We need a two-jaw roller gripper, a self-centring steady rest, for our CNC lathe customers. Long shafts whip and chatter, and resetting a steady by hand at every change of diameter costs them time. It has to hold turning work from 12 to 115 mm and up to 100 kg, and keep its centre within 0.05 mm over that range once set. The biggest work must go in from the front.

The lathe gives us oil at 30 bar, with peaks of 50, through two G1/8 hoses. At 30 bar I want at least 1,200 N from each jaw, closing at 50 mm/s, with rollers good for 4,000 rpm. If a hose bursts, it must not let go of the work. It lives in coolant and chips, and operators must be able to grease it without taking it apart. The lathe's bracket is fixed: four M12 screws on 130 x 193 mm, the 130 along the reach, with the spindle centre 143 mm ahead of the front pair. Fully open, and without hose fittings, it must stay inside 450 x 280 x 90 mm. Keep it under 30 kg so one small hoist can fit it.

Plan on 200 a year. I'd like to build it for about €3,000, so think hard before you propose tooling or lots of different parts. How it's made and who makes it is up to you.

## Design

## What the jaws must do

Three rollers must close on one fixed centre. Between 115 and 12 mm work each travels (115 − 12)/2 = 51.5 mm along its own radius. The work's 100 kg adds 981 N. I size for 50 bar with that weight landing wholly on one roller.

## Choosing the layout

| Choice | Taken | Alternative and why it loses |
|---|---|---|
| Arm motion | Two arms sliding in straight slots | Pivoted arms: on a 150 mm radius a roller bows 51.5²/(8 × 150) = 2.2 mm off its line, so each cam needs a corrected curve |
| Contact direction | 74° from the stroke | 60°, equal thirds: with rollers 81.5 mm from centre, the gap is 2 × 81.5 × sin 60° − 37 = 104 mm, too small for 115 mm work |
| Arm crossing | Shanks 20 mm thick, one above the other | Two 42 mm shanks between 17 mm covers: 118 mm, over the 90 mm limit |
| Drive | Oil, 50 mm bore | The same bore on 6 bar air: 1,178 N in all, 462 N per arm before friction |
| Housing | Two plates and two rails | A casting needs a pattern and still needs its guides and tracks machined, from inside |

## One piston, three equal radii

The slide carries the centre roller. Its slots stand at 37° and the tracks in the covers at twice that, 74°. For each millimetre of slide travel, an arm draws back 2 cos 37° = 1.6 mm in its slot. Its roller therefore moves exactly 1 mm toward the centre, as the centre roller does. Straight tracks suffice.

The stroke is 52.8 mm from the ready position, plus 5 mm of extra opening. Work of 12 mm is gripped 0.8 mm before the piston lands. Even once it has landed, the 37 mm rollers are 0.9 mm apart.

## Force from oil to work

- Piston: 1,963 mm² × 3 MPa = 5,890 N at 30 bar; 9,817 N at 50.
- The three roller forces add up to the piston's. Balance on the work gives each arm 1/(2 + 2 cos 74°) = 0.39: 2,309 N at 30 bar before friction. The target leaves 48% for losses. A 40 mm bore would give 1,478 N and leave only 19%.
- Worst arm roller: 3,848 + 981 = 4,829 N.
- Cam roller: 4,829/tan 37° = 6.4 kN, against a static rating of 15 kN.
- Arm shank where it leaves the slide, 48 × 20 mm: bending in both directions plus tension comes to about 90 MPa.
- Rod neck, 9.5 mm: 9,817/70.9 = 138 MPa.
- Cylinder wall, 2 mm between gland seat and screw pockets: 5 × 52/(2 × 2) = 65 MPa.

At 50 mm/s the piston takes 5.9 l/min.

## Guides and tracks that take the wear

The slide runs with 0.06 mm between the covers and 0.015 mm sideways, set by a 4 mm gib in the far rail. The gib also takes up wear. Arms and cam rollers have 0.06 mm in slots and tracks, which the grip pushes to one side.

A cam roller bears on about 9 mm of track wall, so the contact pressure is 0.418 × √(6,400 × 206,000/(9 × 16)), near 1,270 MPa. The tracks are therefore induction hardened. They are 12.5 mm deep in a 17 mm cover. Another 5 mm on both covers would add about 3 kg to an estimated 27 and leave nothing under the mass limit.

## Setting the centre

Machining alone would need every slot, track and bore to agree. Instead each axle has a roller seat 0.15 mm off its axis. Turning it by its slot moves the roller up to 0.15 mm either way toward a test bar. That removes a fixed offset; over the range, the centre still depends on slots and tracks held to 0.01 mm. One cap then clamps the axle's shoulder and the roller's inner ring against a single lug, so the fork is not squeezed.

## Holding on after a hose bursts

A pilot-operated check valve sits inside the cylinder block, between the closing port and the bore, so no hose lies between it and the piston. Pressure at the opening port releases it. There are no cables; the two hoses screw into the block.

## Making 200 a year

At this volume everything comes from plate, bar and sheet. The cost aim decides the symmetry: the lower half is the upper half turned over, so covers, arms and guards are each one part made twice.

| Piece | Count | Material | Process |
|---|---|---|---|
| Cover | 2 | 42CrMo4 | milled, tracks induction hardened, ground, blackened |
| Rail, gib rail, gib | 1 each | 42CrMo4 | milled, ground, oiled |
| Slide, arm | 1, 2 | 16MnCr5 | milled, case hardened, ground |
| Cylinder | 1 | C45 | milled, bore finished to H7, blackened |
| Piston with rod | 1 | 42CrMo4 | turned, ground, chromed |
| Gland | 1 | phosphor bronze | turned |
| Axle, axle cap | 3, 6 | 42CrMo4 | turned, slot milled; axles ground |
| Cam pin | 2 | 42CrMo4 | turned, hardened, ground |
| Roller guard | 2 | C45 sheet | laser cut, bent, spring tempered |
| Warning plate, pressure tag | 1 each | aluminium 5052 | laser cut, painted |

Milling asks for a radius in the corners of pockets and notches. Grinding asks for open faces, which the sandwich gives.

Bought: track rollers with the tread ground to 37 mm, sealed cam rollers, check valve, O-rings, wipers, dowels, plugs and screws.

## Chips out, grease in

Sheet guards close the arm forks round their rollers, and a wiper scrapes each shank's inner face. A port in each rail feeds one side of the slide, an arm slot and a cam roller. Each work roller has its own plugged point.

## Building and servicing it

1. Fit the centre roller to the slide, and build both arms.
2. Upside down, lay in the lower arm, set the rails and gib beside the slide, then dowel and screw on the first cover.
3. Pinch the slide with the gib and turn the unit over.
4. Lower in the assembled cylinder, its rod head entering the slide's T-slot, and fit its lower screw.
5. Add the upper arm, the second cover and the other cylinder screw.
6. Set and lock the gib, fit wipers and plugs, then set the centre on test bars.

Gib screws, wipers and guards can be reached without opening the housing.

## Check against the brief

| Target | Verdict |
|---|---|
| 12 to 115 mm | Met: 115 mm is gripped 0.5 mm into the stroke, 12 mm 0.8 mm before its end |
| Centre within 0.05 mm | To be tested; each roller adjusts ±0.15 mm |
| Largest work from the front | Met: 117.7 mm between the guards |
| 1,200 N per jaw at 30 bar | To be tested; 2,309 N before friction |
| 50 bar peaks | To be proof tested; sections above are well below yield |
| 100 kg work | Missed at 30 bar if mounted mouth down, see below; otherwise to be tested |
| 4,000 rpm, 50 mm/s | To be tested, once the work rollers' life at this speed and load is worked out |
| Holds after a hose burst | To be tested; valve fitted |
| Coolant and chips | To be tested, once the missing wipers below are added |
| Greasing without dismantling | Met, through plugged points outside; the centre roller's plug is also its axle's lock screw |
| Bracket and G1/8 hoses | Met: 130 x 193 mm, centre 143 mm ahead |
| 450 x 280 x 90 mm | Met: 407 x 250 x 82 mm fully open, shipping plugs included |
| Under 30 kg | Estimated 27 kg; to be weighed |
| 200 a year | Not shown: no piece needs a mould or pattern, but machine hours must be worked out |
| €3,000 | Not costed, quotes needed before release; paired parts, straight tracks and bought rollers serve it |

Toward the mouth the jaws hold only 2 × 2,945 × cos 74° = 1.6 kN at 30 bar before friction. Mounted mouth down, I estimate that the heaviest work needs 40 bar to seat. Before release the bore, still 50 mm in the model below, must therefore grow to 63 mm, which brings this down to 40 × 50²/63² = 25 bar. It also raises the piston's force and oil flow by 59%, so the block and its notch in the housing, the oil ways and check valve, the loaded parts and the mass must be worked out again.

Still open before release:

- Where the slots cross, the slide keeps a 2 mm web. Under each track the cover keeps 3.5 mm. I have yet to calculate the stress in either at 50 bar.
- The 3 mm oil ways run at about 14 m/s at full speed, and would reach 22 m/s with the 63 mm bore. Their pressure loss must set their new size.
- The wipers scrape one face of each shank, so the other faces have only grease against chips and coolant. They need wipers too, which aren't in the model yet.

design.py (build123d, millimetres) builds the pieces and their assembly, and ends with product, the parts list, where each made piece names the folder of its shop programs. Its other words: bodies: what moves as one, the first standing still; joins: how the copies of a body hold; joints: a tree, each at 0 in the pose drawn; stops: copies that meet at the end of a range; loops: pins that close a linkage; order: each copy with the way it comes from, and how far; show: about six seconds of the product at work; stands: false if it is held, hung or bolted down; mounted: what a wall, door or bench holds; along: threaded on before the wire is fixed; part_of: the larger machine; yearly: how many are made in a year; spec: the ratings, loads, sizes and flows of such a product; drives: what moves each axis; tools: tool points with their payload; tolerances: datums, sizes and fits that matter, by piece. Part 1 of 2:

FILE: design.py
"""Self-centring two-jaw roller gripper (lathe steady rest) for work of 12 to 115 mm.

A piston pushes the slide and its centre roller toward the work. Two arms cross in slots of the
slide; cam tracks in the covers draw them in, so that all three rollers close on one centre.
"""
from math import cos, pi, radians, sin, tan

from build123d import *


def polar(length, angle, start=(0, 0)):
    return start[0] + length * cos(radians(angle)), start[1] + length * sin(radians(angle))


def meet(first, second):
    """Where two lines cross; a line is (direction of its normal, distance from the origin)."""
    (a, p), (b, q) = first, second
    a, b = radians(a), radians(b)
    return (p * sin(b) - q * sin(a)) / sin(b - a), (q * cos(a) - p * cos(b)) / sin(b - a)


def corners(sides):
    """Corners (x, y, radius) of a ring of sides, each (line, radius toward the next side)."""
    return [(*meet(line, after), r) for (line, r), (after, _) in zip(sides, sides[1:] + sides[:1])]


def both_sides(half):
    return half + [(x, -y, r) for x, y, r in reversed(half)]


# Threads: diameter, pitch, tap drill
M4, M5, M6, M8, M10 = (4, 0.7, 3.3), (5, 0.8, 4.2), (6, 1, 5), (8, 1.25, 6.8), (10, 1.5, 8.5)
M8_FINE, M10_FINE = (8, 1, 7), (10, 1, 9)
G1_8 = (9.728, 0.907, 8.8)  # ISO 228 G1/8
RUN_OUT = 3  # pitches of drilled hole under a blind thread

# Mechanism
WORK_MIN, WORK_MAX, WORK_GAP = 12, 115, 0.5
BACK_STROKE = 5  # further opening: the largest work passes between the guards
OVERTRAVEL = 0.8  # the smallest work is gripped before the piston lands
ROLLER_D, ROLLER_W, TREAD_W, TREAD_EDGE_R = 37, 19, 18, 1.2
CENTRE_X = 35  # centre roller
SLOT_ANGLE = 37
TRACK_ANGLE = 2 * SLOT_ANGLE  # gives the arm rollers the travel of the centre roller
OPEN_R = (WORK_MAX + ROLLER_D) / 2 + WORK_GAP
STROKE = OPEN_R - (WORK_MIN + ROLLER_D) / 2 + OVERTRAVEL
ARM_RATIO = 2 * cos(radians(SLOT_ANGLE))  # travel in the slot for each mm of stroke
WORK_X = CENTRE_X + OPEN_R
ARM_AT = polar(OPEN_R, TRACK_ANGLE, (WORK_X, 0))
PLAY = 0.06  # between the covers, and in the slots and tracks, where the grip takes it up
SIDE_PLAY = 0.015  # of the slide, as set by the gib
LEAD_IN = 0.5
RATED_BAR, PEAK_BAR = 30, 50

# Housing
COVER_T, RAIL_T = 17, 42
MID_Z = COVER_T + RAIL_T / 2
HALF_W, GUIDE_Y = 108, 83.5
FRONT_X, REAR_X = 9.5, -198
FRONT_CORNER_Y, REAR_CORNER = 91, 7.5
LAND_Y, LAND_H, LAND_CHAMFER = 85, 1, 0.6
NOTCH_X, NOTCH_Y = -162, 30
NOTCH_R = 3.5  # left by the end mill
LEDGE_X, LEDGE_Y, LEDGE_DEPTH, LEDGE_R = -154, 31.5, 1.5, 2
BOLT_Y = 96.5
SCREW_XS, MOUNT_XS, DOWEL_XS = (-184, -138, -81.5, -53), (-161.5, -31.5), (-117.5, -9.5)
SCREW_HOLE, SCREW_CBORE, SCREW_SINK, SCREW_L, SCREW_THREAD = 11, 18, 11, 20, 17
MOUNT_HOLE, MOUNT_CBORE, MOUNT_SINK = 13.5, 20, 13  # for ISO 4762 M12 into the lathe's bracket
DOWEL_D, DOWEL_L, DOWEL_SINK = 10, 32, 0.3
PIN_OVER, PRESS_UNDER, SLIP_OVER = 0.01, 0.02, 0.04  # m6 pins, and their press and slip holes
DOWEL_POSITION = 0.012  # jig ground: cover and rail together stay within the slip holes' least clearance
LIFT_X, LIFT_THREAD = -102.5, 17  # for a DIN 580 M10 eye bolt
SIDE_SINK_D = 11.5  # countersink of the lifting holes and lubrication ports
LUBE_X, LUBE_Z, LUBE_THREAD, LUBE_PLUG_L = -103, 11, 10, 8
WAY_D = 3  # of the oil and grease ways
LUBE_OUT_X, LUBE_PIVOT, LUBE_WAY_L = -94, 5, 23  # the way slants forward, and meets the slide's groove over the whole stroke
LEG_X, LEG_R = -168, 8.5  # the rail's leg closes the housing beside the cylinder
SIDE = [(FRONT_X, FRONT_CORNER_Y, 0), (0, HALF_W, 0), (REAR_X + REAR_CORNER, HALF_W, 0), (REAR_X, HALF_W - REAR_CORNER, 0), (REAR_X, NOTCH_Y, 0)]
COVER_OUTLINE = both_sides(SIDE + [(NOTCH_X, NOTCH_Y, NOTCH_R)])
RAIL_OUTLINE = SIDE + [(LEG_X, NOTCH_Y, 0), (LEG_X, GUIDE_Y, LEG_R), (FRONT_X, GUIDE_Y, 0)]

# Gib in the far rail: four pairs of locked screws set the slide's side play and take up wear
GIB_X, GIB_L, GIB_H, GIB_T, GIB_GAP = -81.5, 155, 41.5, 4, 0.3
GIB_SCREW_XS, GIB_SCREW_Z, GIB_SCREW_L = (-149, -107, -67, -19.5), 11, 25  # between the rail's upright holes
BUSH_D, BUSH_L, BUSH_SINK, BUSH_HOLE, BUSH_WAY = 6, 8, 4.5, 6.03, 5.5  # a DIN 179 bush locates the gib and leads the grease through it
GIB_SEAT_Y, GIB_LIP_Y = GUIDE_Y + GIB_T + GIB_GAP, GUIDE_Y + GIB_GAP
GIB_RAIL_OUTLINE = SIDE + [(LEG_X, NOTCH_Y, 0), (LEG_X, GIB_SEAT_Y, LEG_R), (0, GIB_SEAT_Y, LEG_R), (GIB_T, GIB_LIP_Y, 0), (FRONT_X, GIB_LIP_Y, 0)]

# Plates and their drive rivets
PLATE_T, PLATE_R, PLATE_HOLE = 0.76, 2, 2.3
RIVET_D, RIVET_L, RIVET_DEPTH = 2, 4, 4
WARNING_X, WARNING_SIZE, WARNING_PITCH = -33.5, (23, 35), (17, 30)
NAME_X, NAME_PITCH = -170, (34, 30)
TAG_AT, TAG_SIZE, TAG_PITCH = (-39.5, -1), (53, 15), 45

# Slide
SLIDE_T = RAIL_T - PLAY
SLIDE_Y = GUIDE_Y - SIDE_PLAY / 2
SLIDE_FRONT = 14
SLIDE_REAR = -154
NOSE_R, RELIEF_X, RELIEF_Y = 15, 12.5, 28
SLOT_IN, SLOT_W = 29, 48  # from the line through the rollers
SLOT_MID, SLOT_OUT = SLOT_IN + SLOT_W / 2, SLOT_IN + SLOT_W
SLOT_FLOOR = 1  # from the middle plane
ROOT_R = 0.8  # in the hardened slots and tracks
TEE_NECK_W, TEE_LIP, TEE_W, TEE_L, TEE_R = 11, 8, 25, 8.2, 3.5
OIL_START_X, OIL_W, OIL_DEPTH, OIL_RUN_OUT_R = -145.5, 3, 1, 20
FEED_X, FEED_D, FEED_DEPTH = -76, 8, 75  # from that groove to one slot's loaded wall, and by a riser to the other slot's floor
RISER_AT = meet((0, FEED_X), (SLOT_ANGLE + 90, SLOT_MID - CENTRE_X * sin(radians(SLOT_ANGLE))))
LOCK_Z, LOCK_L = -14, 5  # the set screw also plugs the centre roller's grease point
SLIDE_OUTLINE = both_sides([(CENTRE_X, NOSE_R, 0), (RELIEF_X, NOSE_R, 0), (RELIEF_X, RELIEF_Y, 0), (SLIDE_FRONT, RELIEF_Y, 0), (SLIDE_FRONT, SLIDE_Y, 0), (SLIDE_REAR, SLIDE_Y, 0)])

# Way wiper
WIPER_Y, WIPER_L, WIPER_PITCH = 51, 64, 39
WIPER_T, WIPER_H, WIPER_BACK_H, WIPER_SCREW_H, WIPER_REACH = 2.5, 13, 9, 9.3, 4.5
WIPER_PRELOAD = 0.2  # the lip is pressed onto the shank
BUTTON_L, BUTTON_THREAD, BUTTON_HOLE = 8, 8, 4.5

# Roller forks and axles
# One cap draws the axle's shoulder and the inner ring solid against its own lug; the other seats on the axle's head.
# The roller's seat is eccentric: each axle is turned by its slot until a test bar runs true, then clamped.
FORK_GAP, FORK_LEAD = 0.4, 0.8  # room on the side of the axle's head, and the cheeks' lead-in
FORK_W = ROLLER_W + FORK_GAP
AXLE_FOOT_D, AXLE_D, AXLE_HEAD_D, AXLE_FIT = 14.5, 15, 18, 0.02
ECCENTRIC, AXLE_STEP_Z = 0.15, -9
AXLE_SLOT_W, AXLE_SLOT_DEPTH = 2.4, 1.5
AXLE_GROOVE_D = 12.5  # two rings and a flute lead the grease from the lug to the inner ring
RACE_D, RACE_HOLE = 20, 2  # NUTR 15: ribs carry the thrust, and spent grease leaves at both faces
CAP_D, CAP_T, CAP_SLOT_W, CAP_SLOT_DEPTH, CAP_EDGE = 22, 2.8, 1.6, 1.2, 0.3
CAP_L, CAP_NECK_D, CAP_NECK_L, CAP_TIP = 12, 6.2, 2, 1
CAP_CBORE, CAP_SINK, CAP_CHAMFER = 23, 3.5, 0.7
AXLE_ENDS, AXLE_THREAD, AXLE_RELIEF_D, AXLE_RELIEF_W = (17.7, -17), 14.5, 14.4, 1.3
CAP_SEATS = (AXLE_ENDS[0], SLIDE_T / 2 - CAP_SINK)

# Arm: origin on its roller, X along the shank
SHANK_Z, SHANK_CHAMFER = SLOT_FLOOR + PLAY / 2, 0.8
HEAD_R, THROAT_R, SHOULDER_R = 20, 16, 40
TIP_R, TIP_BEND = 2.3, 58  # leaves a short flat between the guard's bend and its roll
FACE = (245 - SLOT_ANGLE, 13)
TIP = (FACE[0] + TIP_BEND, HEAD_R)
BACK = (50 - SLOT_ANGLE, HEAD_R)
SHOULDER = (90 - SLOT_ANGLE, 46.5)
OUTER_FLANK, INNER_FLANK = (90, SLOT_OUT - PLAY / 2), (90, SLOT_IN + PLAY / 2)
TAIL, TAIL_BEVEL, TAIL_R = (180, 245), (270 - SLOT_ANGLE, 104.5), 3
STEP, STEP_R = (180 - SLOT_ANGLE, 40), 4.76
FORK_FLOOR = ((FACE[0] + BACK[0]) / 2, 20.5)
THROAT, THROAT_RAMP = (90, SLOT_IN + 0.4), 3  # set back from the ground flank
THROAT_X = meet(THROAT, FACE)[0] - THROAT_R * tan(radians(270 - FACE[0]) / 2) - THROAT_RAMP / 2
ARM_OUTLINE = corners([(FACE, TIP_R), (TIP, HEAD_R), (BACK, SHOULDER_R), (SHOULDER, 0), (OUTER_FLANK, TAIL_R), (TAIL, TAIL_R), (TAIL_BEVEL, TAIL_R), (INNER_FLANK, 0)])[:-1]
ARM_OUTLINE += [(THROAT_X - THROAT_RAMP, INNER_FLANK[1], 0), (THROAT_X, THROAT[1], 0), (*meet(THROAT, FACE), THROAT_R)]
GREASE_X, GREASE_Z, GREASE_CBORE = -2.5, 14.5, 10  # the arm roller's grease point
GREASE_THREAD, GREASE_DEPTH, GREASE_PLUG_L, GREASE_PLUG_SINK = 8, 22, 6, 0.5
CROSS_ANGLE, CROSS_END, CROSS_DEPTH, CROSS_SPOT_D = 112, 79, 50, 8  # from that point to the axle, drilled and plugged from both ends

# Cam
CAM_X = -212  # on the shank's middle line
CAM_BORE, CAM_RACE_D, CAM_D, CAM_W, CAM_TREAD_W = 12, 25, 32, 15, 14  # yoke roller NATV 12 PP, 15 kN static
CAM_RECESS_D, CAM_SINK = 33, 4.5
CAM_PIN_D, CAM_PIN_HOLE, CAM_WAY_L = CAM_BORE - 0.01, CAM_BORE - 0.04, 23
CAM_PIN_L, CAM_HEAD_D, CAM_HEAD_T, CAM_GROOVE_D, CAM_GROOVE_W = 28.5, 18, 1.5, 11.2, 3
CAM_Z = SLIDE_T / 2 - CAM_SINK + CAM_W / 2
CHANNEL_FROM, CHANNEL_TO, CHANNEL_W, CHANNEL_DEPTH = -230, -136, 4, 1.2  # under the shank, from the slide's riser to the cam pin
TRACK_W, TRACK_DEPTH, TRACK_OVERRUN = CAM_D + PLAY, 12.5, 2
CAM_AT = polar(SLOT_MID, SLOT_ANGLE + 90, polar(CAM_X, SLOT_ANGLE, ARM_AT))
TRACK_AT = polar((BACK_STROKE - STROKE) / 2, TRACK_ANGLE, CAM_AT)
TRACK_L = BACK_STROKE + STROKE + 2 * TRACK_OVERRUN

# Roller guard: lengths run back from the roller, along the arm's face and back
# It is spring tempered: with its screws out it opens by 2.4 and pulls off over the roller, for cleaning.
GUARD_T, GUARD_H, GUARD_CORNER_R = 1.52, 37, 2
GUARD_FACE_L, GUARD_SCREW_L, GUARD_SCREW_Z = 29.5, 25, 14.5
WINDOW_L, WINDOW_H = 27.5, 20
WINDOW_R = 1.3  # the window is milled to length after forming
GUARD_TAIL_L, GUARD_TAPER_L, GUARD_TIP_H, GUARD_TIP_R = 35.5, 12, 10, 6
GUARD_SLOT_AT, GUARD_SLOT_L = 31, 2.5

# Cylinder: origin in the middle of its front face; depths run back from there
CYL_L, CYL_W, CYL_H = 89, 59, 73
CYL_EDGE_R = 4  # clears the notch's corners
POCKET_FROM, POCKET_TO, POCKET_Y, POCKET_R = 10, 51, 7.5, 3.5
POCKET_Z, POCKET_SLOPE, POCKET_FLOOR, POCKET_RUN_OUT = 27, 38, 29, 7  # the floor slopes past the bore
CYL_SCREW_Y, CYL_SCREW_Z, CYL_SCREW_HOLE = 22, 28.5, 9
DRIVER_HOLE = 10  # from the rear into each pocket, for a straight driver
CYL_SCREW_L, CYL_SCREW_THREAD = 25, 17.5
PORT_DEPTHS, PORT_Y, PORT_THREAD, PORT_PLUG_L = (13, 71), -20.5, 8.5, 6  # for ISO 1179 stud ends, 8 long
BORE_D, BORE_DEPTH, ROD_D = 50, 83, 16
SEAT_D, SEAT_DEPTH, SEAL_LEAD = 52, 14, 30  # the piston's seal stays behind the bore's lead-in when the jaws are shut
# Safety valve, in a gallery under the ports: oil enters its waist from the rear port, and leaves its rear end by a
# window into the bore. It holds the grip if a hose bursts, until pressure from the front port on its nose opens it.
# The insert, sold ground to 0.005, grips and seals by the press band at its outlet end, right under the punch.
# Its nose slides down the same reamed seat to the shoulder, close as a spool's land, and the gallery's plug shuts it in.
VALVE_Y, VALVE_Z, VALVE_D, VALVE_L, VALVE_SINK, VALVE_WAIST_D = -23.5, 20, 7.14, 28, 8.1, 5.5
VALVE_NOSE_D, VALVE_WAIST_W, VALVE_BORE, VALVE_NOTCH = 7.11, 3.5, 3.5, (2.4, 1.9)
GALLERY_D, GALLERY_L, GALLERY_THREAD, GALLERY_PLUG_L = 6.8, 68, 9.5, 8
OUTLET_D, OUTLET_W, OUTLET_AT = 32, 4, (-10.5, 9)
# Oil ways to the rod side, the pilot and the valve: port, offset in Y, diameter, length from WAY_PIVOT under the mouth, lean to the rear, lean inward
WAY_PIVOT, WAYS = 4, [(0, 0, WAY_D, 17, 0, 12), (0, 0, 2.5, 15.5, 32, -13), (1, -2.5, WAY_D, 12, 0, 0)]
FLANGE_D, FLANGE_T, FLANGE_GAP, SPIGOT_L = 55, 4, 0.3, 2.5
RECESS_DEPTH = FLANGE_T + 0.2  # the block seats on the covers, not on the flange
GLAND_L, GLAND_NOSE_D, GLAND_NOSE_L, GLAND_FIT = 11.5, 28, 2, 0.05
PISTON_L, PISTON_BOSS_D, PISTON_FIT = 10, 20, 0.1
ROD_NECK_D, ROD_NECK_L, ROD_HEAD_L, ROD_CHAMFER = 9.5, 9, 8, 1
PISTON_DEPTH = GLAND_L + GLAND_NOSE_L + STROKE
PISTON_BOSS_L = BORE_DEPTH - BACK_STROKE - PISTON_DEPTH - PISTON_L
PISTON_X = NOTCH_X - PISTON_DEPTH
ROD_L = SLIDE_REAR + TEE_LIP + TEE_L - PISTON_X
# O-rings: bore, cord, groove diameter, groove width, the groove's middle on its piece
PISTON_SEAL = (45, 2.5, 46, 3.3, -4.5)
ROD_SEAL = (16, 2.5, 20.1, 3.3, -7)
GLAND_SEAL = (48, 2, 49, 2.7, -8)


def outline(points, plane=Plane.XY):
    """A sketch through corners (x, y, radius)."""
    with BuildSketch(plane, mode=Mode.PRIVATE) as sketch:
        with BuildLine():
            Polyline([p[:2] for p in points], close=True)
        make_face()
        for x, y, r in points:
            if r:
                fillet(sketch.vertices().sort_by_distance((x, y, 0))[0], r)
    return sketch.sketch


def wall(line, out=0):
    """The upright plane on a line: Z outward, Y up, X anticlockwise round the origin."""
    angle, distance = line
    return Plane(polar(distance + out, angle), x_dir=(*polar(1, angle + 90), 0), z_dir=(*polar(1, angle), 0))


def blind_hole(d, depth, point=118):
    Cylinder(d / 2, depth, align=DOWN, mode=Mode.SUBTRACT)
    if point:
        with Locations((0, 0, -depth)):
            Cone(0, d / 2, d / 2 / tan(radians(point / 2)), align=DOWN, mode=Mode.SUBTRACT)


def tapped_hole(thread, depth, point=118):
    d, pitch, core = thread
    blind_hole(d, depth, None)
    blind_hole(core, depth + RUN_OUT * pitch, point)


def countersink(d):
    Cone(0, d / 2, d / 2, align=DOWN, mode=Mode.SUBTRACT)


def long_chamfer(y, z, size, x_end):
    """Takes the edge off along X, from the piece's rear up to x_end."""
    diamond = outline([(*polar(size, angle, (y, z)), 0) for angle in (0, 90, 180, 270)], Plane.YZ.offset(x_end))
    extrude(diamond, THROUGH, dir=(-1, 0, 0), mode=Mode.SUBTRACT)


def ring_groove(groove_d, open_d, width, z):
    with BuildSketch(Plane.XY.offset(z), mode=Mode.PRIVATE) as ring:
        Circle(max(groove_d, open_d) / 2)
        Circle(min(groove_d, open_d) / 2, mode=Mode.SUBTRACT)
    extrude(ring.sketch, width / 2, both=True, mode=Mode.SUBTRACT)


def seal_groove(seal, open_d):
    _, _, groove_d, width, z = seal
    ring_groove(groove_d, open_d, width, z)


def hex_socket(z, across, depth):
    with BuildSketch(Plane.XY.offset(z), mode=Mode.PRIVATE) as hexagon:
        RegularPolygon(across / 2, 6, major_radius=False)
    extrude(hexagon.sketch, -depth, mode=Mode.SUBTRACT)


def rims(part, d, *heights):
    """The circular edges of a diameter at these heights."""
    return [e for e in part.edges().filter_by(GeomType.CIRCLE) if abs(e.radius - d / 2) < 1e-3 and any(abs(e.arc_center.Z - z) < 1e-3 for z in heights)]


UP, DOWN = (Align.CENTER, Align.CENTER, Align.MIN), (Align.CENTER, Align.CENTER, Align.MAX)
THROUGH = 600

# Mouths of the side holes, each on its piece, with Z pointing out
LIFT_HOLES = [Plane((LIFT_X, s * HALF_W, COVER_T / 2), z_dir=(0, s, 0)) for s in (1, -1)]
CYL_SCREW_MOUTH = Plane((NOTCH_X, CYL_SCREW_Y, CYL_SCREW_Z - RAIL_T / 2), z_dir=(-1, 0, 0))
LUBE_MOUTH, GIB_LUBE_MOUTH = (Plane((x, HALF_W, LUBE_Z), z_dir=(0, 1, 0)) for x in (LUBE_X, LUBE_OUT_X))
LUBE_WAY = Plane((LUBE_X, HALF_W - LUBE_PIVOT, LUBE_Z), z_dir=(LUBE_X - LUBE_OUT_X, HALF_W - LUBE_PIVOT - GUIDE_Y, 0))
BUSH_SEAT = Plane((LUBE_OUT_X, GIB_SEAT_Y, LUBE_Z), z_dir=(0, -1, 0))
GIB_HOLES = [Plane((x, HALF_W, s * GIB_SCREW_Z), x_dir=(0, 0, 1), z_dir=(0, 1, 0)) for x in GIB_SCREW_XS for s in (1, -1)]
WARNING_HOLES, NAME_HOLES = ([Plane((x + i * pitch[0] / 2, HALF_W, k * pitch[1] / 2), z_dir=(0, 1, 0)) for i in (1, -1) for k in (1, -1)] for x, pitch in ((WARNING_X, WARNING_PITCH), (NAME_X, NAME_PITCH)))
WIPER_HOLES = [Plane((SLIDE_FRONT, s * (WIPER_Y + k * WIPER_PITCH / 2), s * (SHANK_Z - WIPER_SCREW_H)), z_dir=(1, 0, 0)) for s in (1, -1) for k in (1, -1)]
FEED_HOLES = [Plane((FEED_X, s * SLIDE_Y, s * LUBE_Z), z_dir=(0, s, 0)) for s in (1, -1)]
RISERS = [Plane((RISER_AT[0], s * RISER_AT[1], s * SLOT_FLOOR), z_dir=(0, 0, s)) for s in (1, -1)]
GUARD_HOLES = [Plane(wall(line).from_local_coords(at), z_dir=wall(line).z_dir) for line, at in ((FACE, (-GUARD_SCREW_L, GUARD_SCREW_Z)), (FACE, (-GUARD_SCREW_L, -GUARD_SCREW_Z)), (BACK, (GUARD_SLOT_AT, 0)))]
GREASE_MOUTH = Plane((GREASE_X, SLOT_MID, GREASE_Z), z_dir=(1, 0, 0))
CROSS_MOUTHS = [Plane((*polar(r, CROSS_ANGLE), -LOCK_Z), z_dir=(*polar(r, CROSS_ANGLE), 0)) for r in (CROSS_END, -HEAD_R)]
PORTS = [(-depth, PORT_Y, CYL_H / 2) for depth in PORT_DEPTHS]
OIL_WAYS = [(Plane(Vector(PORTS[port]) + (0, y, -WAY_PIVOT), z_dir=(tan(radians(rear)), -tan(radians(inward)), 1)), d, length) for port, y, d, length, rear, inward in WAYS]
GALLERY_MOUTH = Plane((-CYL_L, VALVE_Y, VALVE_Z), x_dir=(0, 0, 1), z_dir=(-1, 0, 0))
CAM_PIN_OUTLET = Plane((CAM_GROOVE_D / 2, 0, 0), z_dir=(1, 0, 0))
TAG_HOLES = [(TAG_AT[0] + s * TAG_PITCH / 2, TAG_AT[1], CYL_H / 2) for s in (1, -1)]


def bolt_rows(xs, z, sides=(1, -1)):
    return [(x, s * BOLT_Y, z) for s in sides for x in xs[::s]]


def axle_seat(x, head_side):
    """The axle's stepped bore, with a chamfered counterbore for a cap at each end."""
    for s, d in ((head_side, AXLE_HEAD_D), (-head_side, AXLE_FOOT_D)):
        with Locations(Plane((x, 0, s * SLIDE_T / 2), z_dir=(0, 0, s))):
            blind_hole(CAP_CBORE, CAP_SINK, None)
            Cone(CAP_CBORE / 2, CAP_CBORE / 2 + CAP_CHAMFER, CAP_CHAMFER, align=DOWN, mode=Mode.SUBTRACT)
            with Locations((0, 0, -CAP_SINK)):
                CounterSinkHole(d / 2, d / 2 + LEAD_IN, SLIDE_T / 2, 90)


def fork_lead_in(mouth):
    """Chamfers both cheeks where the roller enters; mouth touches the fork's tip, half-way between them."""
    flare = both_sides([(0, FORK_W / 2 + FORK_LEAD, 0), (-2 * FORK_LEAD, FORK_W / 2 - FORK_LEAD, 0)])
    extrude(outline(flare, Plane(mouth.origin, x_dir=mouth.z_dir, z_dir=-mouth.x_dir)), HEAD_R, both=True, mode=Mode.SUBTRACT)


def rail_body(points, port):
    """What both rails share: the outline, the upright holes and a lubrication port."""
    extrude(outline(points), RAIL_T / 2, both=True)
    with Locations(bolt_rows(MOUNT_XS, 0, [1])):
        Hole(MOUNT_HOLE / 2)
    with Locations(bolt_rows(SCREW_XS, 0, [1])):
        Hole(M10[2] / 2)
    for s in (1, -1):
        with Locations(bolt_rows(SCREW_XS, s * RAIL_T / 2, [1])):
            Hole(M10[0] / 2, SCREW_THREAD)
        with Locations([Plane(at, z_dir=(0, 0, s)) for at in bolt_rows(DOWEL_XS, s * RAIL_T / 2, [1])]):
            CounterSinkHole((DOWEL_D - PRESS_UNDER) / 2, DOWEL_D / 2 + LEAD_IN, RAIL_T, 90)
    with Locations(port):
        tapped_hole(M10_FINE, LUBE_THREAD)
        countersink(SIDE_SINK_D)


def make_cover():
    """Inner face on z = 0."""
    with BuildPart() as cover:
        extrude(outline(COVER_OUTLINE), COVER_T, dir=(0, 0, 1))
        # Front bevel
        bevel = outline([(0, COVER_T, 0), (FRONT_X, COVER_T - FRONT_X, 0), (FRONT_X, COVER_T, 0)], Plane.XZ)
        extrude(bevel, HALF_W, both=True, mode=Mode.SUBTRACT)
        for s in (1, -1):
            long_chamfer(s * HALF_W, COVER_T, LAND_CHAMFER, FRONT_X)
        # Relief between the two mounting lands, and the ledge round the cylinder
        with Locations((0, 0, COVER_T)):
            Box(THROUGH, 2 * LAND_Y, LAND_H, align=DOWN, mode=Mode.SUBTRACT)
        ledge = outline(both_sides([(LEDGE_X, LEDGE_Y, LEDGE_R), (REAR_X, LEDGE_Y, 0)]), Plane.XY.offset(COVER_T))
        extrude(ledge, LEDGE_DEPTH, dir=(0, 0, -1), mode=Mode.SUBTRACT)
        # Cam track
        with BuildSketch():
            with Locations(TRACK_AT):
                SlotCenterToCenter(TRACK_L, TRACK_W, rotation=TRACK_ANGLE)
        extrude(amount=TRACK_DEPTH, mode=Mode.SUBTRACT)
        fillet(cover.edges(Select.LAST).group_by(Axis.Z)[-1], ROOT_R)
        chamfer(cover.faces().sort_by(Axis.Z)[0].inner_wires()[0].edges(), LEAD_IN)
        with Locations(bolt_rows(SCREW_XS, COVER_T)):
            CounterBoreHole(SCREW_HOLE / 2, SCREW_CBORE / 2, SCREW_SINK)
        with Locations(bolt_rows(MOUNT_XS, COVER_T)):
            CounterBoreHole(MOUNT_HOLE / 2, MOUNT_CBORE / 2, MOUNT_SINK)
        with Locations(bolt_rows(DOWEL_XS, COVER_T)):
            CounterSinkHole((DOWEL_D + SLIP_OVER) / 2, DOWEL_D / 2 + DOWEL_SINK, counter_sink_angle=90)
        with Locations(LIFT_HOLES):
            tapped_hole(M10, LIFT_THREAD)
            countersink(SIDE_SINK_D)
        with Locations(CYL_SCREW_MOUTH):
            tapped_hole(M8, CYL_SCREW_THREAD)
    return cover.part


def make_rail():
    with BuildPart() as rail:
        rail_body(RAIL_OUTLINE, LUBE_MOUTH)
        with Locations(LUBE_WAY):
            blind_hole(WAY_D, LUBE_WAY_L)
        with Locations(WARNING_HOLES + NAME_HOLES):
            blind_hole(RIVET_D, RIVET_DEPTH)
    return rail.part


def make_gib_rail():
    with BuildPart() as rail:
        rail_body(GIB_RAIL_OUTLINE, GIB_LUBE_MOUTH)
        with Locations(BUSH_SEAT):
            blind_hole(BUSH_D - PRESS_UNDER, BUSH_SINK, None)
            blind_hole(BUSH_WAY, HALF_W - GIB_SEAT_Y - LUBE_THREAD)
            countersink(BUSH_D + LEAD_IN)
        with Locations(GIB_HOLES):
            blind_hole(M6[0], HALF_W - GIB_SEAT_Y, None)
    return rail.part


def make_gib():
    """The running face is z = 0."""
    with BuildPart() as gib:
        Box(GIB_L, GIB_H, GIB_T, align=DOWN)
        with Locations((LUBE_OUT_X - GIB_X, LUBE_Z)):
            Hole(BUSH_HOLE / 2)
    return gib.part


def make_slide():
    with BuildPart() as slide:
        extrude(outline(SLIDE_OUTLINE), SLIDE_T / 2, both=True)
        with Locations((CENTRE_X, 0)):
            Cylinder(NOSE_R, SLIDE_T)
        with Locations((CENTRE_X, 0, FORK_GAP / 2)):
            Box(2 * (CENTRE_X - RELIEF_X), 2 * RELIEF_Y, FORK_W, mode=Mode.SUBTRACT)
        fork_lead_in(Plane(Pos(0, 0, FORK_GAP / 2) * wall((0, CENTRE_X + NOSE_R)).location))
        for s in (1, -1):
            # Arm slot
            with BuildSketch(Pos(CENTRE_X, 0) * wall((s * SLOT_ANGLE, 0)).location):
                with Locations((s * SLOT_MID, s * (SLOT_FLOOR + SLIDE_T / 2))):
                    RectangleRounded(SLOT_W, SLIDE_T, ROOT_R)
            extrude(amount=THROUGH, both=True, mode=Mode.SUBTRACT)
            # Grease groove behind the rail's lubrication port
            with BuildSketch(Plane.XY.offset(s * LUBE_Z)):
                with Locations(((OIL_START_X + FEED_X) / 2, s * (SLIDE_Y - OIL_DEPTH + OIL_RUN_OUT_R))):
                    SlotCenterToCenter(FEED_X - OIL_START_X, 2 * OIL_RUN_OUT_R)
            extrude(amount=OIL_W / 2, both=True, mode=Mode.SUBTRACT)
        with Locations(FEED_HOLES):
            blind_hole(FEED_D, FEED_DEPTH)
        with Locations(RISERS):
            blind_hole(WAY_D, SLOT_FLOOR + LUBE_Z)
        # T-slot in which the rod's head floats
        with BuildSketch():
            with Locations((SLIDE_REAR + TEE_LIP + TEE_L / 2, 0)):
                RectangleRounded(TEE_L, TEE_W, TEE_R)
            with Locations((SLIDE_REAR + TEE_LIP / 2, 0)):
                Rectangle(TEE_LIP, TEE_NECK_W)
        extrude(amount=SLIDE_T, both=True, mode=Mode.SUBTRACT)
        axle_seat(CENTRE_X, 1)
        with Locations(Plane((CENTRE_X + NOSE_R, 0, LOCK_Z), z_dir=(1, 0, 0))):
            Hole(M5[0] / 2, NOSE_R)
        with Locations(WIPER_HOLES):
            tapped_hole(M4, BUTTON_THREAD)
    return slide.part


def make_arm():
    with BuildPart() as arm:
        extrude(outline(ARM_OUTLINE), SLIDE_T / 2, both=True)
        # The shank is half as thick as the head, so that the two arms cross
        across = Plane(polar(STEP[1], STEP[0]), x_dir=wall(STEP).z_dir, z_dir=-wall(STEP).x_dir)
        step = outline([(0, SHANK_Z, STEP_R), (0, -SLIDE_T, 0), (THROUGH, -SLIDE_T, 0), (THROUGH, SHANK_Z, 0)], across)
        extrude(step, THROUGH, both=True, mode=Mode.SUBTRACT)
        long_chamfer(OUTER_FLANK[1], SHANK_Z, SHANK_CHAMFER, 0)
        long_chamfer(INNER_FLANK[1], SHANK_Z, SHANK_CHAMFER, THROAT_X)
        # Roller fork
        with BuildSketch(wall(FORK_FLOOR)):
            with Locations((0, -FORK_GAP / 2)):
                Rectangle(2 * ROLLER_D, FORK_W)
        extrude(amount=-2 * ROLLER_D, mode=Mode.SUBTRACT)
        fork_lead_in(Plane(Pos(0, 0, -FORK_GAP / 2) * wall((CROSS_ANGLE + 180, HEAD_R)).location))
        axle_seat(0, -1)
        # The cam roller's recess and pin, and the channel that greases them
        with Locations((CAM_X, SLOT_MID, SLIDE_T / 2)):
            blind_hole(CAM_RECESS_D, CAM_SINK, None)
            fillet(rims(arm, CAM_RECESS_D, SLIDE_T / 2 - CAM_SINK), ROOT_R)
            with Locations((0, 0, -CAM_SINK)):
                CounterSinkHole(CAM_PIN_HOLE / 2, CAM_BORE / 2 + LEAD_IN, SLIDE_T, 90)
        with BuildSketch(Plane.XY.offset(SHANK_Z)):
            with Locations(((CHANNEL_FROM + CHANNEL_TO) / 2, SLOT_MID)):
                SlotCenterToCenter(CHANNEL_TO - CHANNEL_FROM, CHANNEL_W)
        extrude(amount=CHANNEL_DEPTH, mode=Mode.SUBTRACT)
        with Locations(GUARD_HOLES):
            tapped_hole(M4, BUTTON_THREAD)
        # Grease point, and its way to the axle
        with Locations(GREASE_MOUTH):
            Cylinder(GREASE_CBORE / 2, HEAD_R, align=UP, mode=Mode.SUBTRACT)
            blind_hole(M6[0], GREASE_THREAD, None)
            blind_hole(M6[2], GREASE_DEPTH)
        with Locations(CROSS_MOUTHS[0]):
            Cylinder(CROSS_SPOT_D / 2, HEAD_R, align=UP, mode=Mode.SUBTRACT)
        with Locations(CROSS_MOUTHS):
            blind_hole(M6[0], GREASE_THREAD, None)
            blind_hole(M6[2], CROSS_DEPTH, None)
    return arm.part


def make_cylinder():
    with BuildPart() as block:
        Box(CYL_L, CYL_W, CYL_H, align=(Align.MAX, Align.CENTER, Align.CENTER))
        fillet(block.edges().filter_by(Axis.Z).group_by(Axis.X)[-1], CYL_EDGE_R)
        # Flange recess, gland seat and bore, with a lead-in for each O-ring
        recess, seat, bore = (FLANGE_D + FLANGE_GAP) / 2, SEAT_D / 2, BORE_D / 2
        ramp = (seat - bore) / tan(radians(SEAL_LEAD))
        with BuildSketch():
            Polygon((0, 0), (0, recess), (-RECESS_DEPTH, recess), (-RECESS_DEPTH, 2 * seat - bore), (-RECESS_DEPTH - ramp, seat),
                    (-SEAT_DEPTH, seat), (-SEAT_DEPTH - ramp, bore), (-BORE_DEPTH, bore), (-BORE_DEPTH, 0), align=None)
        revolve(axis=Axis.X, mode=Mode.SUBTRACT)
        # A screw pocket in two opposite edges, with a hole for the driver behind it
        for s in (1, -1):
            with BuildSketch(Plane.XY.offset(s * POCKET_Z)):
                with Locations((-(POCKET_FROM + POCKET_TO) / 2, s * (POCKET_Y + CYL_W / 2))):
                    RectangleRounded(POCKET_TO - POCKET_FROM, CYL_W, POCKET_R)
            extrude(amount=s * CYL_H, mode=Mode.SUBTRACT)
            with BuildSketch(Rot(90 - s * 90 - POCKET_SLOPE, 0, 0) * Pos(0, 0, POCKET_FLOOR)):
                with Locations((-(POCKET_FROM + POCKET_TO) / 2, CYL_W / 2 - POCKET_RUN_OUT - POCKET_R)):
                    RectangleRounded(POCKET_TO - POCKET_FROM, CYL_W, POCKET_R)
            extrude(amount=CYL_H, mode=Mode.SUBTRACT)
            with Locations(Plane((0, s * CYL_SCREW_Y, s * CYL_SCREW_Z), z_dir=(1, 0, 0))):
                blind_hole(CYL_SCREW_HOLE, POCKET_FROM)
            with Locations(Plane((-CYL_L, s * CYL_SCREW_Y, s * CYL_SCREW_Z), z_dir=(-1, 0, 0))):
                blind_hole(DRIVER_HOLE, CYL_L - POCKET_TO)
        with Locations(PORTS):
            tapped_hole(G1_8, PORT_THREAD, None)
        # Valve gallery, its window into the bore, and the oil ways
        with Locations(GALLERY_MOUTH):
            blind_hole(M8_FINE[0], GALLERY_THREAD, None)
            blind_hole(VALVE_D - PRESS_UNDER, VALVE_SINK + VALVE_L, None)
            blind_hole(GALLERY_D, GALLERY_L)
        with Locations(Plane((-BORE_DEPTH, *OUTLET_AT), z_dir=(1, 0, 0))):
            Cylinder(OUTLET_D / 2, OUTLET_W, align=UP, mode=Mode.SUBTRACT)
        for mouth, d, length in OIL_WAYS:
            with Locations(mouth):
                blind_hole(d, length)
        with Locations(TAG_HOLES):
            blind_hole(RIVET_D, RIVET_DEPTH, 140)
    return block.part


def make_gland():
    """Z points along the rod; the flange's front, which bears on both covers, is z = 0."""
    body_d, end = SEAT_D - GLAND_FIT, -GLAND_L - GLAND_NOSE_L
    with BuildPart() as gland:
        Cylinder(FLANGE_D / 2, FLANGE_T, align=DOWN)
        Cylinder(body_d / 2, GLAND_L, align=DOWN)
        Cylinder(GLAND_NOSE_D / 2, -end, align=DOWN)
        Cylinder((RAIL_T - PISTON_FIT) / 2, SPIGOT_L, align=UP)  # pilot between the covers
        Hole(ROD_D / 2)
        chamfer(rims(gland, body_d, -GLAND_L) + rims(gland, RAIL_T - PISTON_FIT, SPIGOT_L) + rims(gland, ROD_D, SPIGOT_L, end), LEAD_IN)
        seal_groove(GLAND_SEAL, SEAT_D)
        seal_groove(ROD_SEAL, ROD_D)
    return gland.part


def make_piston():
    """Piston and rod in one; the piston's front is z = 0."""
    piston_d, rod_d = BORE_D - PISTON_FIT, ROD_D - PISTON_FIT
    neck_from = ROD_L - ROD_HEAD_L - ROD_NECK_L
    with BuildPart() as piston:
        Cylinder(piston_d / 2, PISTON_L, align=DOWN)
        Cylinder(PISTON_BOSS_D / 2, PISTON_L + PISTON_BOSS_L, align=DOWN)
        Cylinder(rod_d / 2, neck_from, align=UP)
        Cylinder(ROD_NECK_D / 2, ROD_L, align=UP)
        with Locations((0, 0, ROD_L)):
            Cylinder(rod_d / 2, ROD_HEAD_L, align=DOWN)
        chamfer(rims(piston, piston_d, 0, -PISTON_L), LEAD_IN)
        chamfer(rims(piston, rod_d, ROD_L, neck_from), ROD_CHAMFER)
        seal_groove(PISTON_SEAL, BORE_D)
    return piston.part


def make_axle():
    """The roller's middle is z = 0; its seat lies off the axis, toward +Y."""
    (top, bottom), shoulder = AXLE_ENDS, ROLLER_W / 2
    foot_d, seat_d, head_d = (d - AXLE_FIT for d in (AXLE_FOOT_D, AXLE_D, AXLE_HEAD_D))
    with BuildPart() as axle:
        for d, y, start, end in ((foot_d, 0, bottom, AXLE_STEP_Z), (seat_d, ECCENTRIC, AXLE_STEP_Z, shoulder), (head_d, 0, shoulder, top)):
            with Locations((0, y, start)):
                Cylinder(d / 2, end - start, align=UP)
        chamfer(rims(axle, head_d, top) + rims(axle, foot_d, bottom), LEAD_IN)
        # Lead-in from the foot to the seat, and the grinding relief under the head
        with BuildSketch(Plane.XZ):
            Polygon((foot_d / 2, AXLE_STEP_Z), (head_d / 2, AXLE_STEP_Z), (head_d / 2, AXLE_STEP_Z + (head_d - foot_d) / 2), align=None)
        revolve(axis=Axis.Z, mode=Mode.SUBTRACT)
        ring_groove(AXLE_RELIEF_D, AXLE_HEAD_D, AXLE_RELIEF_W, shoulder - AXLE_RELIEF_W / 2)
        # Grease rings and the flute between them
        for z in (LOCK_Z, 0):
            ring_groove(AXLE_GROOVE_D, AXLE_HEAD_D, AXLE_SLOT_W, z)
        with BuildSketch(Plane.YZ.offset(-AXLE_GROOVE_D / 2)):
            with Locations((0, LOCK_Z / 2)):
                SlotCenterToCenter(-LOCK_Z - LEAD_IN, AXLE_SLOT_W, rotation=90)
        extrude(amount=-AXLE_D, mode=Mode.SUBTRACT)
        Hole(M8[2] / 2)
        with Locations([Plane((0, 0, z), z_dir=(0, 0, z)) for z in AXLE_ENDS]):
            CounterSinkHole(M8[0] / 2, M8[0] / 2 + LEAD_IN, AXLE_THREAD, 90)
        # Setting slot
        with Locations((0, 0, top)):
            Box(AXLE_SLOT_W, 2 * AXLE_HEAD_D, AXLE_SLOT_DEPTH, align=DOWN, mode=Mode.SUBTRACT)
    return axle.part


def make_cam_pin():
    """The cam roller's middle is z = 0."""
    shoulder = CAM_W / 2
    foot = shoulder - CAM_PIN_L
    with BuildPart() as pin:
        with Locations((0, 0, shoulder)):
            Cylinder(CAM_HEAD_D / 2, CAM_HEAD_T, align=UP)
            Cylinder(CAM_PIN_D / 2, CAM_PIN_L, align=DOWN)
        chamfer(rims(pin, CAM_PIN_D, foot), LEAD_IN)
        ring_groove(CAM_GROOVE_D, CAM_HEAD_D, AXLE_RELIEF_W, shoulder - AXLE_RELIEF_W / 2)
        # Grease way from the foot to the inner ring
        ring_groove(CAM_GROOVE_D, CAM_HEAD_D, CAM_GROOVE_W, 0)
        with Locations(Plane((0, 0, foot), z_dir=(0, 0, -1))):
            blind_hole(WAY_D, CAM_WAY_L, 140)
        with Locations(CAM_PIN_OUTLET):
            blind_hole(RACE_HOLE, CAM_GROOVE_D / 2)
    return pin.part


def make_axle_cap():
    with BuildPart() as cap:
        Cylinder(CAP_D / 2, CAP_T, align=UP)
        Cylinder(CAP_NECK_D / 2, CAP_NECK_L, align=DOWN)
        with Locations((0, 0, -CAP_NECK_L)):
            Cylinder(M8[0] / 2, CAP_L - CAP_NECK_L, align=DOWN)
        chamfer(rims(cap, CAP_D, CAP_T), CAP_EDGE)
        chamfer(rims(cap, M8[0], -CAP_L), CAP_TIP)
        with Locations((0, 0, CAP_T)):
            Box(2 * CAP_D, CAP_SLOT_W, CAP_SLOT_DEPTH, align=DOWN, mode=Mode.SUBTRACT)
    return cap.part


def make_roller_guard():
    """In the arm's coordinates: flat on its face, bent at the tip, rolled round the head."""
    face, tip, back = ((angle, distance + GUARD_T) for angle, distance in (FACE, TIP, BACK))
    band = corners([(face, TIP_R + GUARD_T), (tip, HEAD_R + GUARD_T), (back, 0), ((BACK[0] + 90, GUARD_TAIL_L), 0),
                    (BACK, HEAD_R), (TIP, TIP_R), (FACE, 0), ((FACE[0] - 90, GUARD_FACE_L), 0)])
    taper = outline(both_sides([(GUARD_TAIL_L, GUARD_TIP_H / 2, GUARD_TIP_R), (GUARD_TAPER_L, GUARD_H / 2, 0)]))
    with BuildPart() as guard:
        extrude(outline(band), GUARD_H / 2, both=True)
        end = guard.faces().sort_by_distance(wall(FACE).from_local_coords((-GUARD_FACE_L, 0, GUARD_T / 2)))[0]
        fillet(end.edges().sort_by(SortBy.LENGTH)[:2], GUARD_CORNER_R)
        with BuildSketch(wall(FACE)):
            RectangleRounded(WINDOW_L, WINDOW_H, WINDOW_R)
            with Locations((-GUARD_SCREW_L, GUARD_SCREW_Z), (-GUARD_SCREW_L, -GUARD_SCREW_Z)):
                Circle(BUTTON_HOLE / 2)
        extrude(amount=GUARD_T, mode=Mode.SUBTRACT)
        with BuildSketch(wall(BACK)):
            with Locations((GUARD_TAPER_L, 0)):
                Rectangle(GUARD_TAIL_L, 2 * GUARD_H, align=(Align.MIN, Align.CENTER))
            add(taper, mode=Mode.SUBTRACT)
            with Locations((GUARD_SLOT_AT - GUARD_SLOT_L / 2, 0)):
                SlotCenterToCenter(GUARD_SLOT_L, BUTTON_HOLE)
        extrude(amount=GUARD_T, mode=Mode.SUBTRACT)
    return guard.part


def make_warning_plate():
    with BuildPart() as plate:
        with BuildSketch():
            RectangleRounded(*WARNING_SIZE, PLATE_R)
            with GridLocations(*WARNING_PITCH, 2, 2):
                Circle(PLATE_HOLE / 2, mode=Mode.SUBTRACT)
        extrude(amount=PLATE_T)
    return plate.part


def make_pressure_tag():
    with BuildPart() as tag:
        with BuildSketch():
            RectangleRounded(*TAG_SIZE, PLATE_R)
            with GridLocations(TAG_PITCH, 0, 2, 1):
                Circle(PLATE_HOLE / 2, mode=Mode.SUBTRACT)
        extrude(amount=PLATE_T)
    return tag.part


# Bought parts

def make_ring(bore, d, width, edge):
    with BuildPart() as ring:
        Cylinder(d / 2, width)
        fillet(ring.edges().filter_by(GeomType.CIRCLE), edge)
        Hole(bore / 2)
    return ring.part


def make_inner_ring(bore, d, width):
    """With its side plates and its grease hole."""
    with BuildPart() as ring:
        Cylinder(d / 2, width)
        Hole(bore / 2)
        chamfer(ring.edges().filter_by(GeomType.CIRCLE), 0.3)
        with Locations(Plane.XZ):
            blind_hole(RACE_HOLE, d, None)
    return ring.part


def make_safety_valve():
    """The outlet is z = 0."""
    inlet = CYL_L - VALVE_SINK - PORT_DEPTHS[1]
    with BuildPart() as valve:
        Cylinder(VALVE_NOSE_D / 2, VALVE_L, align=DOWN)
        Cylinder(VALVE_D / 2, inlet, align=DOWN)
        ring_groove(VALVE_WAIST_D, 2 * VALVE_D, VALVE_WAIST_W, -inlet)
        blind_hole(VALVE_BORE, inlet + WAY_D, None)
        with PolarLocations(0, 2, angular_range=180):
            Box(2 * VALVE_D, *VALVE_NOTCH, align=DOWN, mode=Mode.SUBTRACT)
        with Locations(Plane((0, 0, -inlet), z_dir=(1, 0, 0))):
            Hole(WAY_D / 2)
    return valve.part


def make_wiper_back():
    """The wiped face is z = 0 and the mounting face x = 0."""
    with BuildPart() as back:
        with Locations((0, 0, WIPER_H)):
            Box(WIPER_T, WIPER_L, WIPER_BACK_H, align=(Align.MIN, Align.CENTER, Align.MAX))
        with Locations([Plane((0, s * WIPER_PITCH / 2, WIPER_SCREW_H), z_dir=(1, 0, 0)) for s in (1, -1)]):
            Hole(BUTTON_HOLE / 2)
    return back.part


def make_wiper_lip():
    root, edge = WIPER_H - WIPER_BACK_H, 0.8
    with BuildPart() as lip:
        with BuildSketch(Plane.XZ):
            Polygon((0, root), (0, root - edge), (WIPER_REACH - edge, 0), (WIPER_REACH, -WIPER_PRELOAD), (WIPER_REACH, edge), (WIPER_T, root), align=None)
        extrude(amount=WIPER_L / 2, both=True)
    return lip.part


def make_o_ring(seal):
    with BuildPart() as ring:
        Torus((seal[0] + seal[1]) / 2, seal[1] / 2)
    return ring.part


def make_cap_screw(d, length, head, key):
    with BuildPart() as screw:
        Cylinder(head / 2, d, align=UP)
        Cylinder(d / 2, length, align=DOWN)
        chamfer(rims(screw, head, d), d / 10)
        chamfer(rims(screw, d, -length), 0.6)
        hex_socket(d, key, 0.55 * d)
    return screw.part


def make_button_screw():
    rim, crown = (3.8, 0.35), (1.6, 2.2)
    with BuildPart() as screw:
        with BuildSketch(Plane.XZ):
            with BuildLine():
                Polyline(crown, (0, crown[1]), (0, 0), (rim[0], 0), rim)
                RadiusArc(rim, crown, -4.4)
            make_face()
        revolve(axis=Axis.Z)
        Cylinder(M4[0] / 2, BUTTON_L, align=DOWN)
        chamfer(rims(screw, M4[0], -BUTTON_L), LEAD_IN)
        hex_socket(crown[1], 2.5, 1.5)
    return screw.part


def make_set_screw(d, length, key):
    with BuildPart() as screw:
        Cylinder(d / 2, length, align=DOWN)
        chamfer(rims(screw, d, -length), 0.6)
        hex_socket(0, key, 0.4 * length)
    return screw.part


def make_thin_nut(d, across, height):
    with BuildPart() as nut:
        with BuildSketch():
            RegularPolygon(across / 2, 6, major_radius=False)
            Circle(d / 2, mode=Mode.SUBTRACT)
        extrude(amount=height)
    return nut.part


def make_pull_dowel():
    with BuildPart() as dowel:
        Cylinder((DOWEL_D + PIN_OVER) / 2, DOWEL_L, align=DOWN)
        chamfer(dowel.edges().filter_by(GeomType.CIRCLE), LEAD_IN)
        CounterSinkHole(M6[0] / 2, 3.7, 10, 90)
    return dowel.part


def make_drive_rivet():
    with BuildPart() as rivet:
        with BuildSketch(Plane.XZ):
            with BuildLine():
                Polyline((0, 1.3), (0, 0), (1.85, 0))
                RadiusArc((1.85, 0), (0, 1.3), -2)
            make_face()
        revolve(axis=Axis.Z)
        Cylinder(RIVET_D / 2, RIVET_L, align=DOWN)
    return rivet.part


def make_port_plug():
    flange_d, flange_t, grip_d, height = 17, 1.5, 12, 7
    with BuildPart() as plug:
        with BuildSketch():
            Circle(grip_d / 2)
            with PolarLocations(grip_d / 2 + 0.4, 12):
                Circle(0.9, mode=Mode.SUBTRACT)
        extrude(amount=height)
        with BuildSketch():
            Circle(flange_d / 2)
            with PolarLocations(flange_d / 2, 40):
                Rectangle(0.5, 0.5, rotation=45, mode=Mode.SUBTRACT)
        extrude(amount=flange_t)
        Cylinder(G1_8[0] / 2, PORT_PLUG_L, align=DOWN)
    return plug.part

# Places: the lower half is the upper half turned about the cylinder's axis
MIDDLE = Pos(0, 0, MID_Z)
OVER, FORWARD = Rot(180, 0, 0), Rot(0, 90, 0)
HALVES = [MIDDLE, MIDDLE * OVER]
COVERS = [half * Pos(0, 0, RAIL_T / 2) for half in HALVES]
ARMS = [half * Pos(*ARM_AT) * Rot(0, 0, SLOT_ANGLE) for half in HALVES]
CAMS = [arm * Pos(CAM_X, SLOT_MID, CAM_Z) for arm in ARMS]
# Z toward the axle's head, X toward the work: each eccentric stands in the middle of its range, and the flute out of the load
AXLES = [Pos(CENTRE_X, 0, MID_Z), *[arm * Rot(0, 0, 180 + TRACK_ANGLE - SLOT_ANGLE) * OVER for arm in ARMS]]
ROLLERS = [place * Pos(0, ECCENTRIC) for place in AXLES]
WIPERS = [half * Pos(SLIDE_FRONT, WIPER_Y, SHANK_Z) * OVER for half in HALVES]
BLOCK = MIDDLE * Pos(NOTCH_X, 0, 0)
GLAND, PISTON = BLOCK * FORWARD, MIDDLE * Pos(PISTON_X, 0, 0) * FORWARD
CAP_TURNS = (40, 168, 19)  # where the slots come to stand when tight

if __name__ == "__main__":
    cover, arm, guard, cam_pin = make_cover(), make_arm(), make_roller_guard(), make_cam_pin()
    axle, cap, dowel, rivet = make_axle(), make_axle_cap(), make_pull_dowel(), make_drive_rivet()
    inner_ring, outer_ring = make_inner_ring(AXLE_D, RACE_D, ROLLER_W), make_ring(RACE_D + PLAY, ROLLER_D, TREAD_W, TREAD_EDGE_R)
    cam_ring, cam_roller = make_inner_ring(CAM_BORE, CAM_RACE_D, CAM_W), make_ring(CAM_RACE_D + PLAY, CAM_D, CAM_TREAD_W, 0.6)
    gib_screw, gib_nut = make_set_screw(6, GIB_SCREW_L, 3), make_thin_nut(6, 10, 3)
    wiper_back, wiper_lip, button, port_plug = make_wiper_back(), make_wiper_lip(), make_button_screw(), make_port_plug()
    cover_screw, cylinder_screw = make_cap_screw(10, SCREW_L, 16, 8), make_cap_screw(8, CYL_SCREW_L, 13, 6)
    lube_plug, grease_plug = make_set_screw(10, LUBE_PLUG_L, 5), make_set_screw(6, GREASE_PLUG_L, 3)
    assembly = Compound(children=[
        *[place * cover for place in COVERS],  # Cover
        HALVES[1] * make_rail(),  # Rail-1
        MIDDLE * make_gib_rail(),  # Gib rail-1
        MIDDLE * Pos(GIB_X, GUIDE_Y) * Rot(90, 0, 0) * make_gib(),  # Gib-1
        MIDDLE * BUSH_SEAT.offset(BUSH_L / 2 - BUSH_SINK).location * make_ring(WAY_D, BUSH_D + PIN_OVER, BUSH_L, 0.2),  # Gib bush-1
        *[MIDDLE * hole.offset(GUIDE_Y + GIB_T + GIB_SCREW_L - HALF_W).location * gib_screw for hole in GIB_HOLES],  # Gib screw
        *[MIDDLE * hole.location * gib_nut for hole in GIB_HOLES],  # Gib nut
        MIDDLE * make_slide(),  # Slide-1
        *[place * arm for place in ARMS],  # Arm
        *[place * guard for place in ARMS],  # Roller guard
        BLOCK * make_cylinder(),  # Cylinder-1
        GLAND * make_gland(),  # Gland-1
        PISTON * make_piston(),  # Piston-1
        PISTON * Pos(0, 0, PISTON_SEAL[4]) * make_o_ring(PISTON_SEAL),  # Piston seal-1
        GLAND * Pos(0, 0, ROD_SEAL[4]) * make_o_ring(ROD_SEAL),  # Rod seal-1
        GLAND * Pos(0, 0, GLAND_SEAL[4]) * make_o_ring(GLAND_SEAL),  # Gland seal-1
        BLOCK * GALLERY_MOUTH.offset(-VALVE_SINK).location * make_safety_valve(),  # Safety valve-1
        BLOCK * GALLERY_MOUTH.location * make_set_screw(8, GALLERY_PLUG_L, 4),  # Gallery plug-1
        *[place * axle for place in AXLES],  # Axle
        *[place * inner_ring for place in ROLLERS],  # Roller inner ring
        *[place * outer_ring for place in ROLLERS],  # Roller outer ring
        *[place * Rot(end, 0, turn) * Pos(0, 0, seat) * cap for place, turn in zip(AXLES, CAP_TURNS) for end, seat in zip((0, 180), CAP_SEATS)],  # Axle cap
        *[place * cam_pin for place in CAMS],  # Cam pin
        *[place * cam_ring for place in CAMS],  # Cam inner ring
        *[place * cam_roller for place in CAMS],  # Cam roller
        *[place * wiper_back for place in WIPERS],  # Wiper back
        *[place * wiper_lip for place in WIPERS],  # Wiper lip
        *[MIDDLE * hole.offset(WIPER_T).location * button for hole in WIPER_HOLES],  # Wiper screw
        *[place * hole.offset(GUARD_T).location * button for place in ARMS for hole in GUARD_HOLES],  # Guard screw
        *[place * Pos(at) * cover_screw for place in COVERS for at in bolt_rows(SCREW_XS, COVER_T - SCREW_SINK)],  # Cover screw
        *[place * Pos(at) * dowel for place in COVERS for at in bolt_rows(DOWEL_XS, COVER_T - DOWEL_SINK)],  # Pull dowel
        *[place * CYL_SCREW_MOUTH.offset(POCKET_FROM).location * cylinder_screw for place in COVERS],  # Cylinder screw
        *[half * mouth.location * lube_plug for half, mouth in zip(HALVES, (GIB_LUBE_MOUTH, LUBE_MOUTH))],  # Lube plug
        *[place * mouth.offset(-GREASE_PLUG_SINK).location * grease_plug for place in ARMS for mouth in (GREASE_MOUTH, *CROSS_MOUTHS)],  # Grease plug
        AXLES[0] * Pos((AXLE_FOOT_D - AXLE_FIT) / 2 + LOCK_L, 0, LOCK_Z) * FORWARD * make_set_screw(5, LOCK_L, 2.5),  # Axle set screw-1
        HALVES[1] * Pos(WARNING_X, HALF_W, 0) * Rot(-90, 0, 0) * make_warning_plate(),  # Warning plate-1
        BLOCK * Pos(*TAG_AT, CYL_H / 2) * make_pressure_tag(),  # Pressure tag-1
        *[HALVES[1] * hole.offset(PLATE_T).location * rivet for hole in WARNING_HOLES],  # Drive rivet
        *[BLOCK * Pos(at) * Pos(0, 0, PLATE_T) * rivet for at in TAG_HOLES],  # Drive rivet
        *[BLOCK * Pos(at) * port_plug for at in PORTS],  # Port plug
    ])


def copies(name, first, last):
    return [f"{name}-{n}" for n in range(first, last + 1)]


def thread(size, male, start, end):
    return {"male": male, "d": size[0], "pitch": size[1], "from": [0, 0, start], "to": [0, 0, end]}


def put(names, way, travel, side=None):
    """A step of assembly; with a side, the copies are first brought in from there."""
    step = {"put": [names] if isinstance(names, str) else names}
    return step | ({"path": [list(Vector(way) * travel), list(Vector(side) * RAIL_T)]} if side else {"from": list(way), "travel": travel})


def outward(place, mouth):
    return list((place * mouth.location).z_axis.direction)


def face(at, place):
    return {"at": list(at), "place": place}


def fit(at, d, size, position=None):
    return {"at": list(at), "d": d, "size": size} | ({"position": position} if position else {})


def drawing(datums, *features):
    return {"general": "ISO 2768-mK", "datums": [list(at) for at in datums], "features": list(features)}


def rail_drawing(guide_y, place):
    x = GIB_SCREW_XS[2]
    return drawing([(x, BOLT_Y, -RAIL_T / 2), *bolt_rows(DOWEL_XS, 0, [1])], face((x, BOLT_Y, RAIL_T / 2), 0.01), face((SCREW_XS[2], guide_y, 0), place),
                   *[fit(at, DOWEL_D - PRESS_UNDER, "H6", DOWEL_POSITION) for at in bolt_rows(DOWEL_XS, 0, [1])])


def axle_bores(x, head_side):
    return fit((x, 0, head_side * LOCK_Z), AXLE_FOOT_D, "H7", 0.04), fit((x, 0, -head_side * LOCK_Z), AXLE_HEAD_D, "H7", 0.04)


def axle_set(n):
    return [f"Axle-{n}", f"Roller inner ring-{n}", *copies("Axle cap", 2 * n - 1, 2 * n)]


def arm_body(n):
    return [f"Arm-{n}", f"Roller guard-{n}", f"Cam pin-{n}", f"Cam inner ring-{n}", *copies("Grease plug", 3 * n - 2, 3 * n), *copies("Guard screw", 3 * n - 2, 3 * n), *axle_set(n + 1)]


def roller_steps(n, way, *together):
    """The roller comes as one unit. On an arm it goes in lying in its guard's window."""
    head, foot = (outward(AXLES[n - 1] * end, Plane.XY) for end in (Pos(), OVER))
    return [put([f"Roller inner ring-{n}", f"Roller outer ring-{n}", *together], way, 70), put(f"Axle-{n}", head, 45),
            put(f"Axle cap-{2 * n}", foot, 20), put(f"Axle cap-{2 * n - 1}", head, 20)]


def arm_steps(n):
    place = ARMS[n - 1]
    back, fork = outward(place, Plane.XY), outward(place, wall((FORK_FLOOR[0] + 180, 0)))
    return [{"put": [f"Arm-{n}"]}, put([f"Cam inner ring-{n}", f"Cam roller-{n}"], back, 20), put(f"Cam pin-{n}", back, 35),
            *[put(f"Grease plug-{k}", outward(place, mouth), 25) for k, mouth in enumerate((GREASE_MOUTH, *CROSS_MOUTHS), 3 * n - 2)],
            *roller_steps(n + 1, fork, f"Roller guard-{n}"),
            put(copies("Guard screw", 3 * n - 2, 3 * n - 1), outward(place, wall(FACE)), 12), put(f"Guard screw-{3 * n}", outward(place, wall(BACK)), 12)]


ABOVE, BELOW, AHEAD, BEHIND, FAR, NEAR = (0, 0, 1), (0, 0, -1), (1, 0, 0), (-1, 0, 0), (0, 1, 0), (0, -1, 0)
BLACK, BRIGHT = "blackened steel", "#c6c7c8 ground steel"
WORK_ROLLER = "double-row cylindrical track roller bearing NUTR 1542 X, supplied with its tread ground to 37, 15 x 37 x 19"
CAM_ROLLER = "sealed full-complement needle track roller bearing NATV 12 PP, 12 x 32 x 15"
WAY_WIPER = "steel-backed NBR way wiper, 13 high, 64 long"
WORK_KG = 100
NEWTONS_PER_BAR = pi * BORE_D ** 2 / 40
# Shares of the piston's force, without friction: the three add up to one, and balance on the work
ARM_SHARE = 1 / (2 + 2 * cos(radians(TRACK_ANGLE)))
SHARES = (1 - 2 * ARM_SHARE, ARM_SHARE, ARM_SHARE)
ROLLER_NEWTONS = 1200  # at least, on each arm roller at the rated pressure, after the friction of slots and seals
# Toward the mouth the jaws hold 1.6 kN at the rated pressure and 2.7 kN at the peak; mouth down, the heaviest work takes 40 bar to seat.

product = {
    "name": "Two-jaw roller gripper (hydraulic self-centring steady rest, 12 to 115 mm)",
    "yearly": 200,
    "pieces": {
        "Cover": {"folder": "cover", "material": "alloy steel 42CrMo4", "finish": BLACK},
        "Rail": {"folder": "rail", "material": "alloy steel 42CrMo4", "finish": BRIGHT},
        "Gib rail": {"folder": "gib_rail", "material": "alloy steel 42CrMo4", "finish": BRIGHT},
        "Gib": {"folder": "gib", "material": "alloy steel 42CrMo4", "finish": BRIGHT},
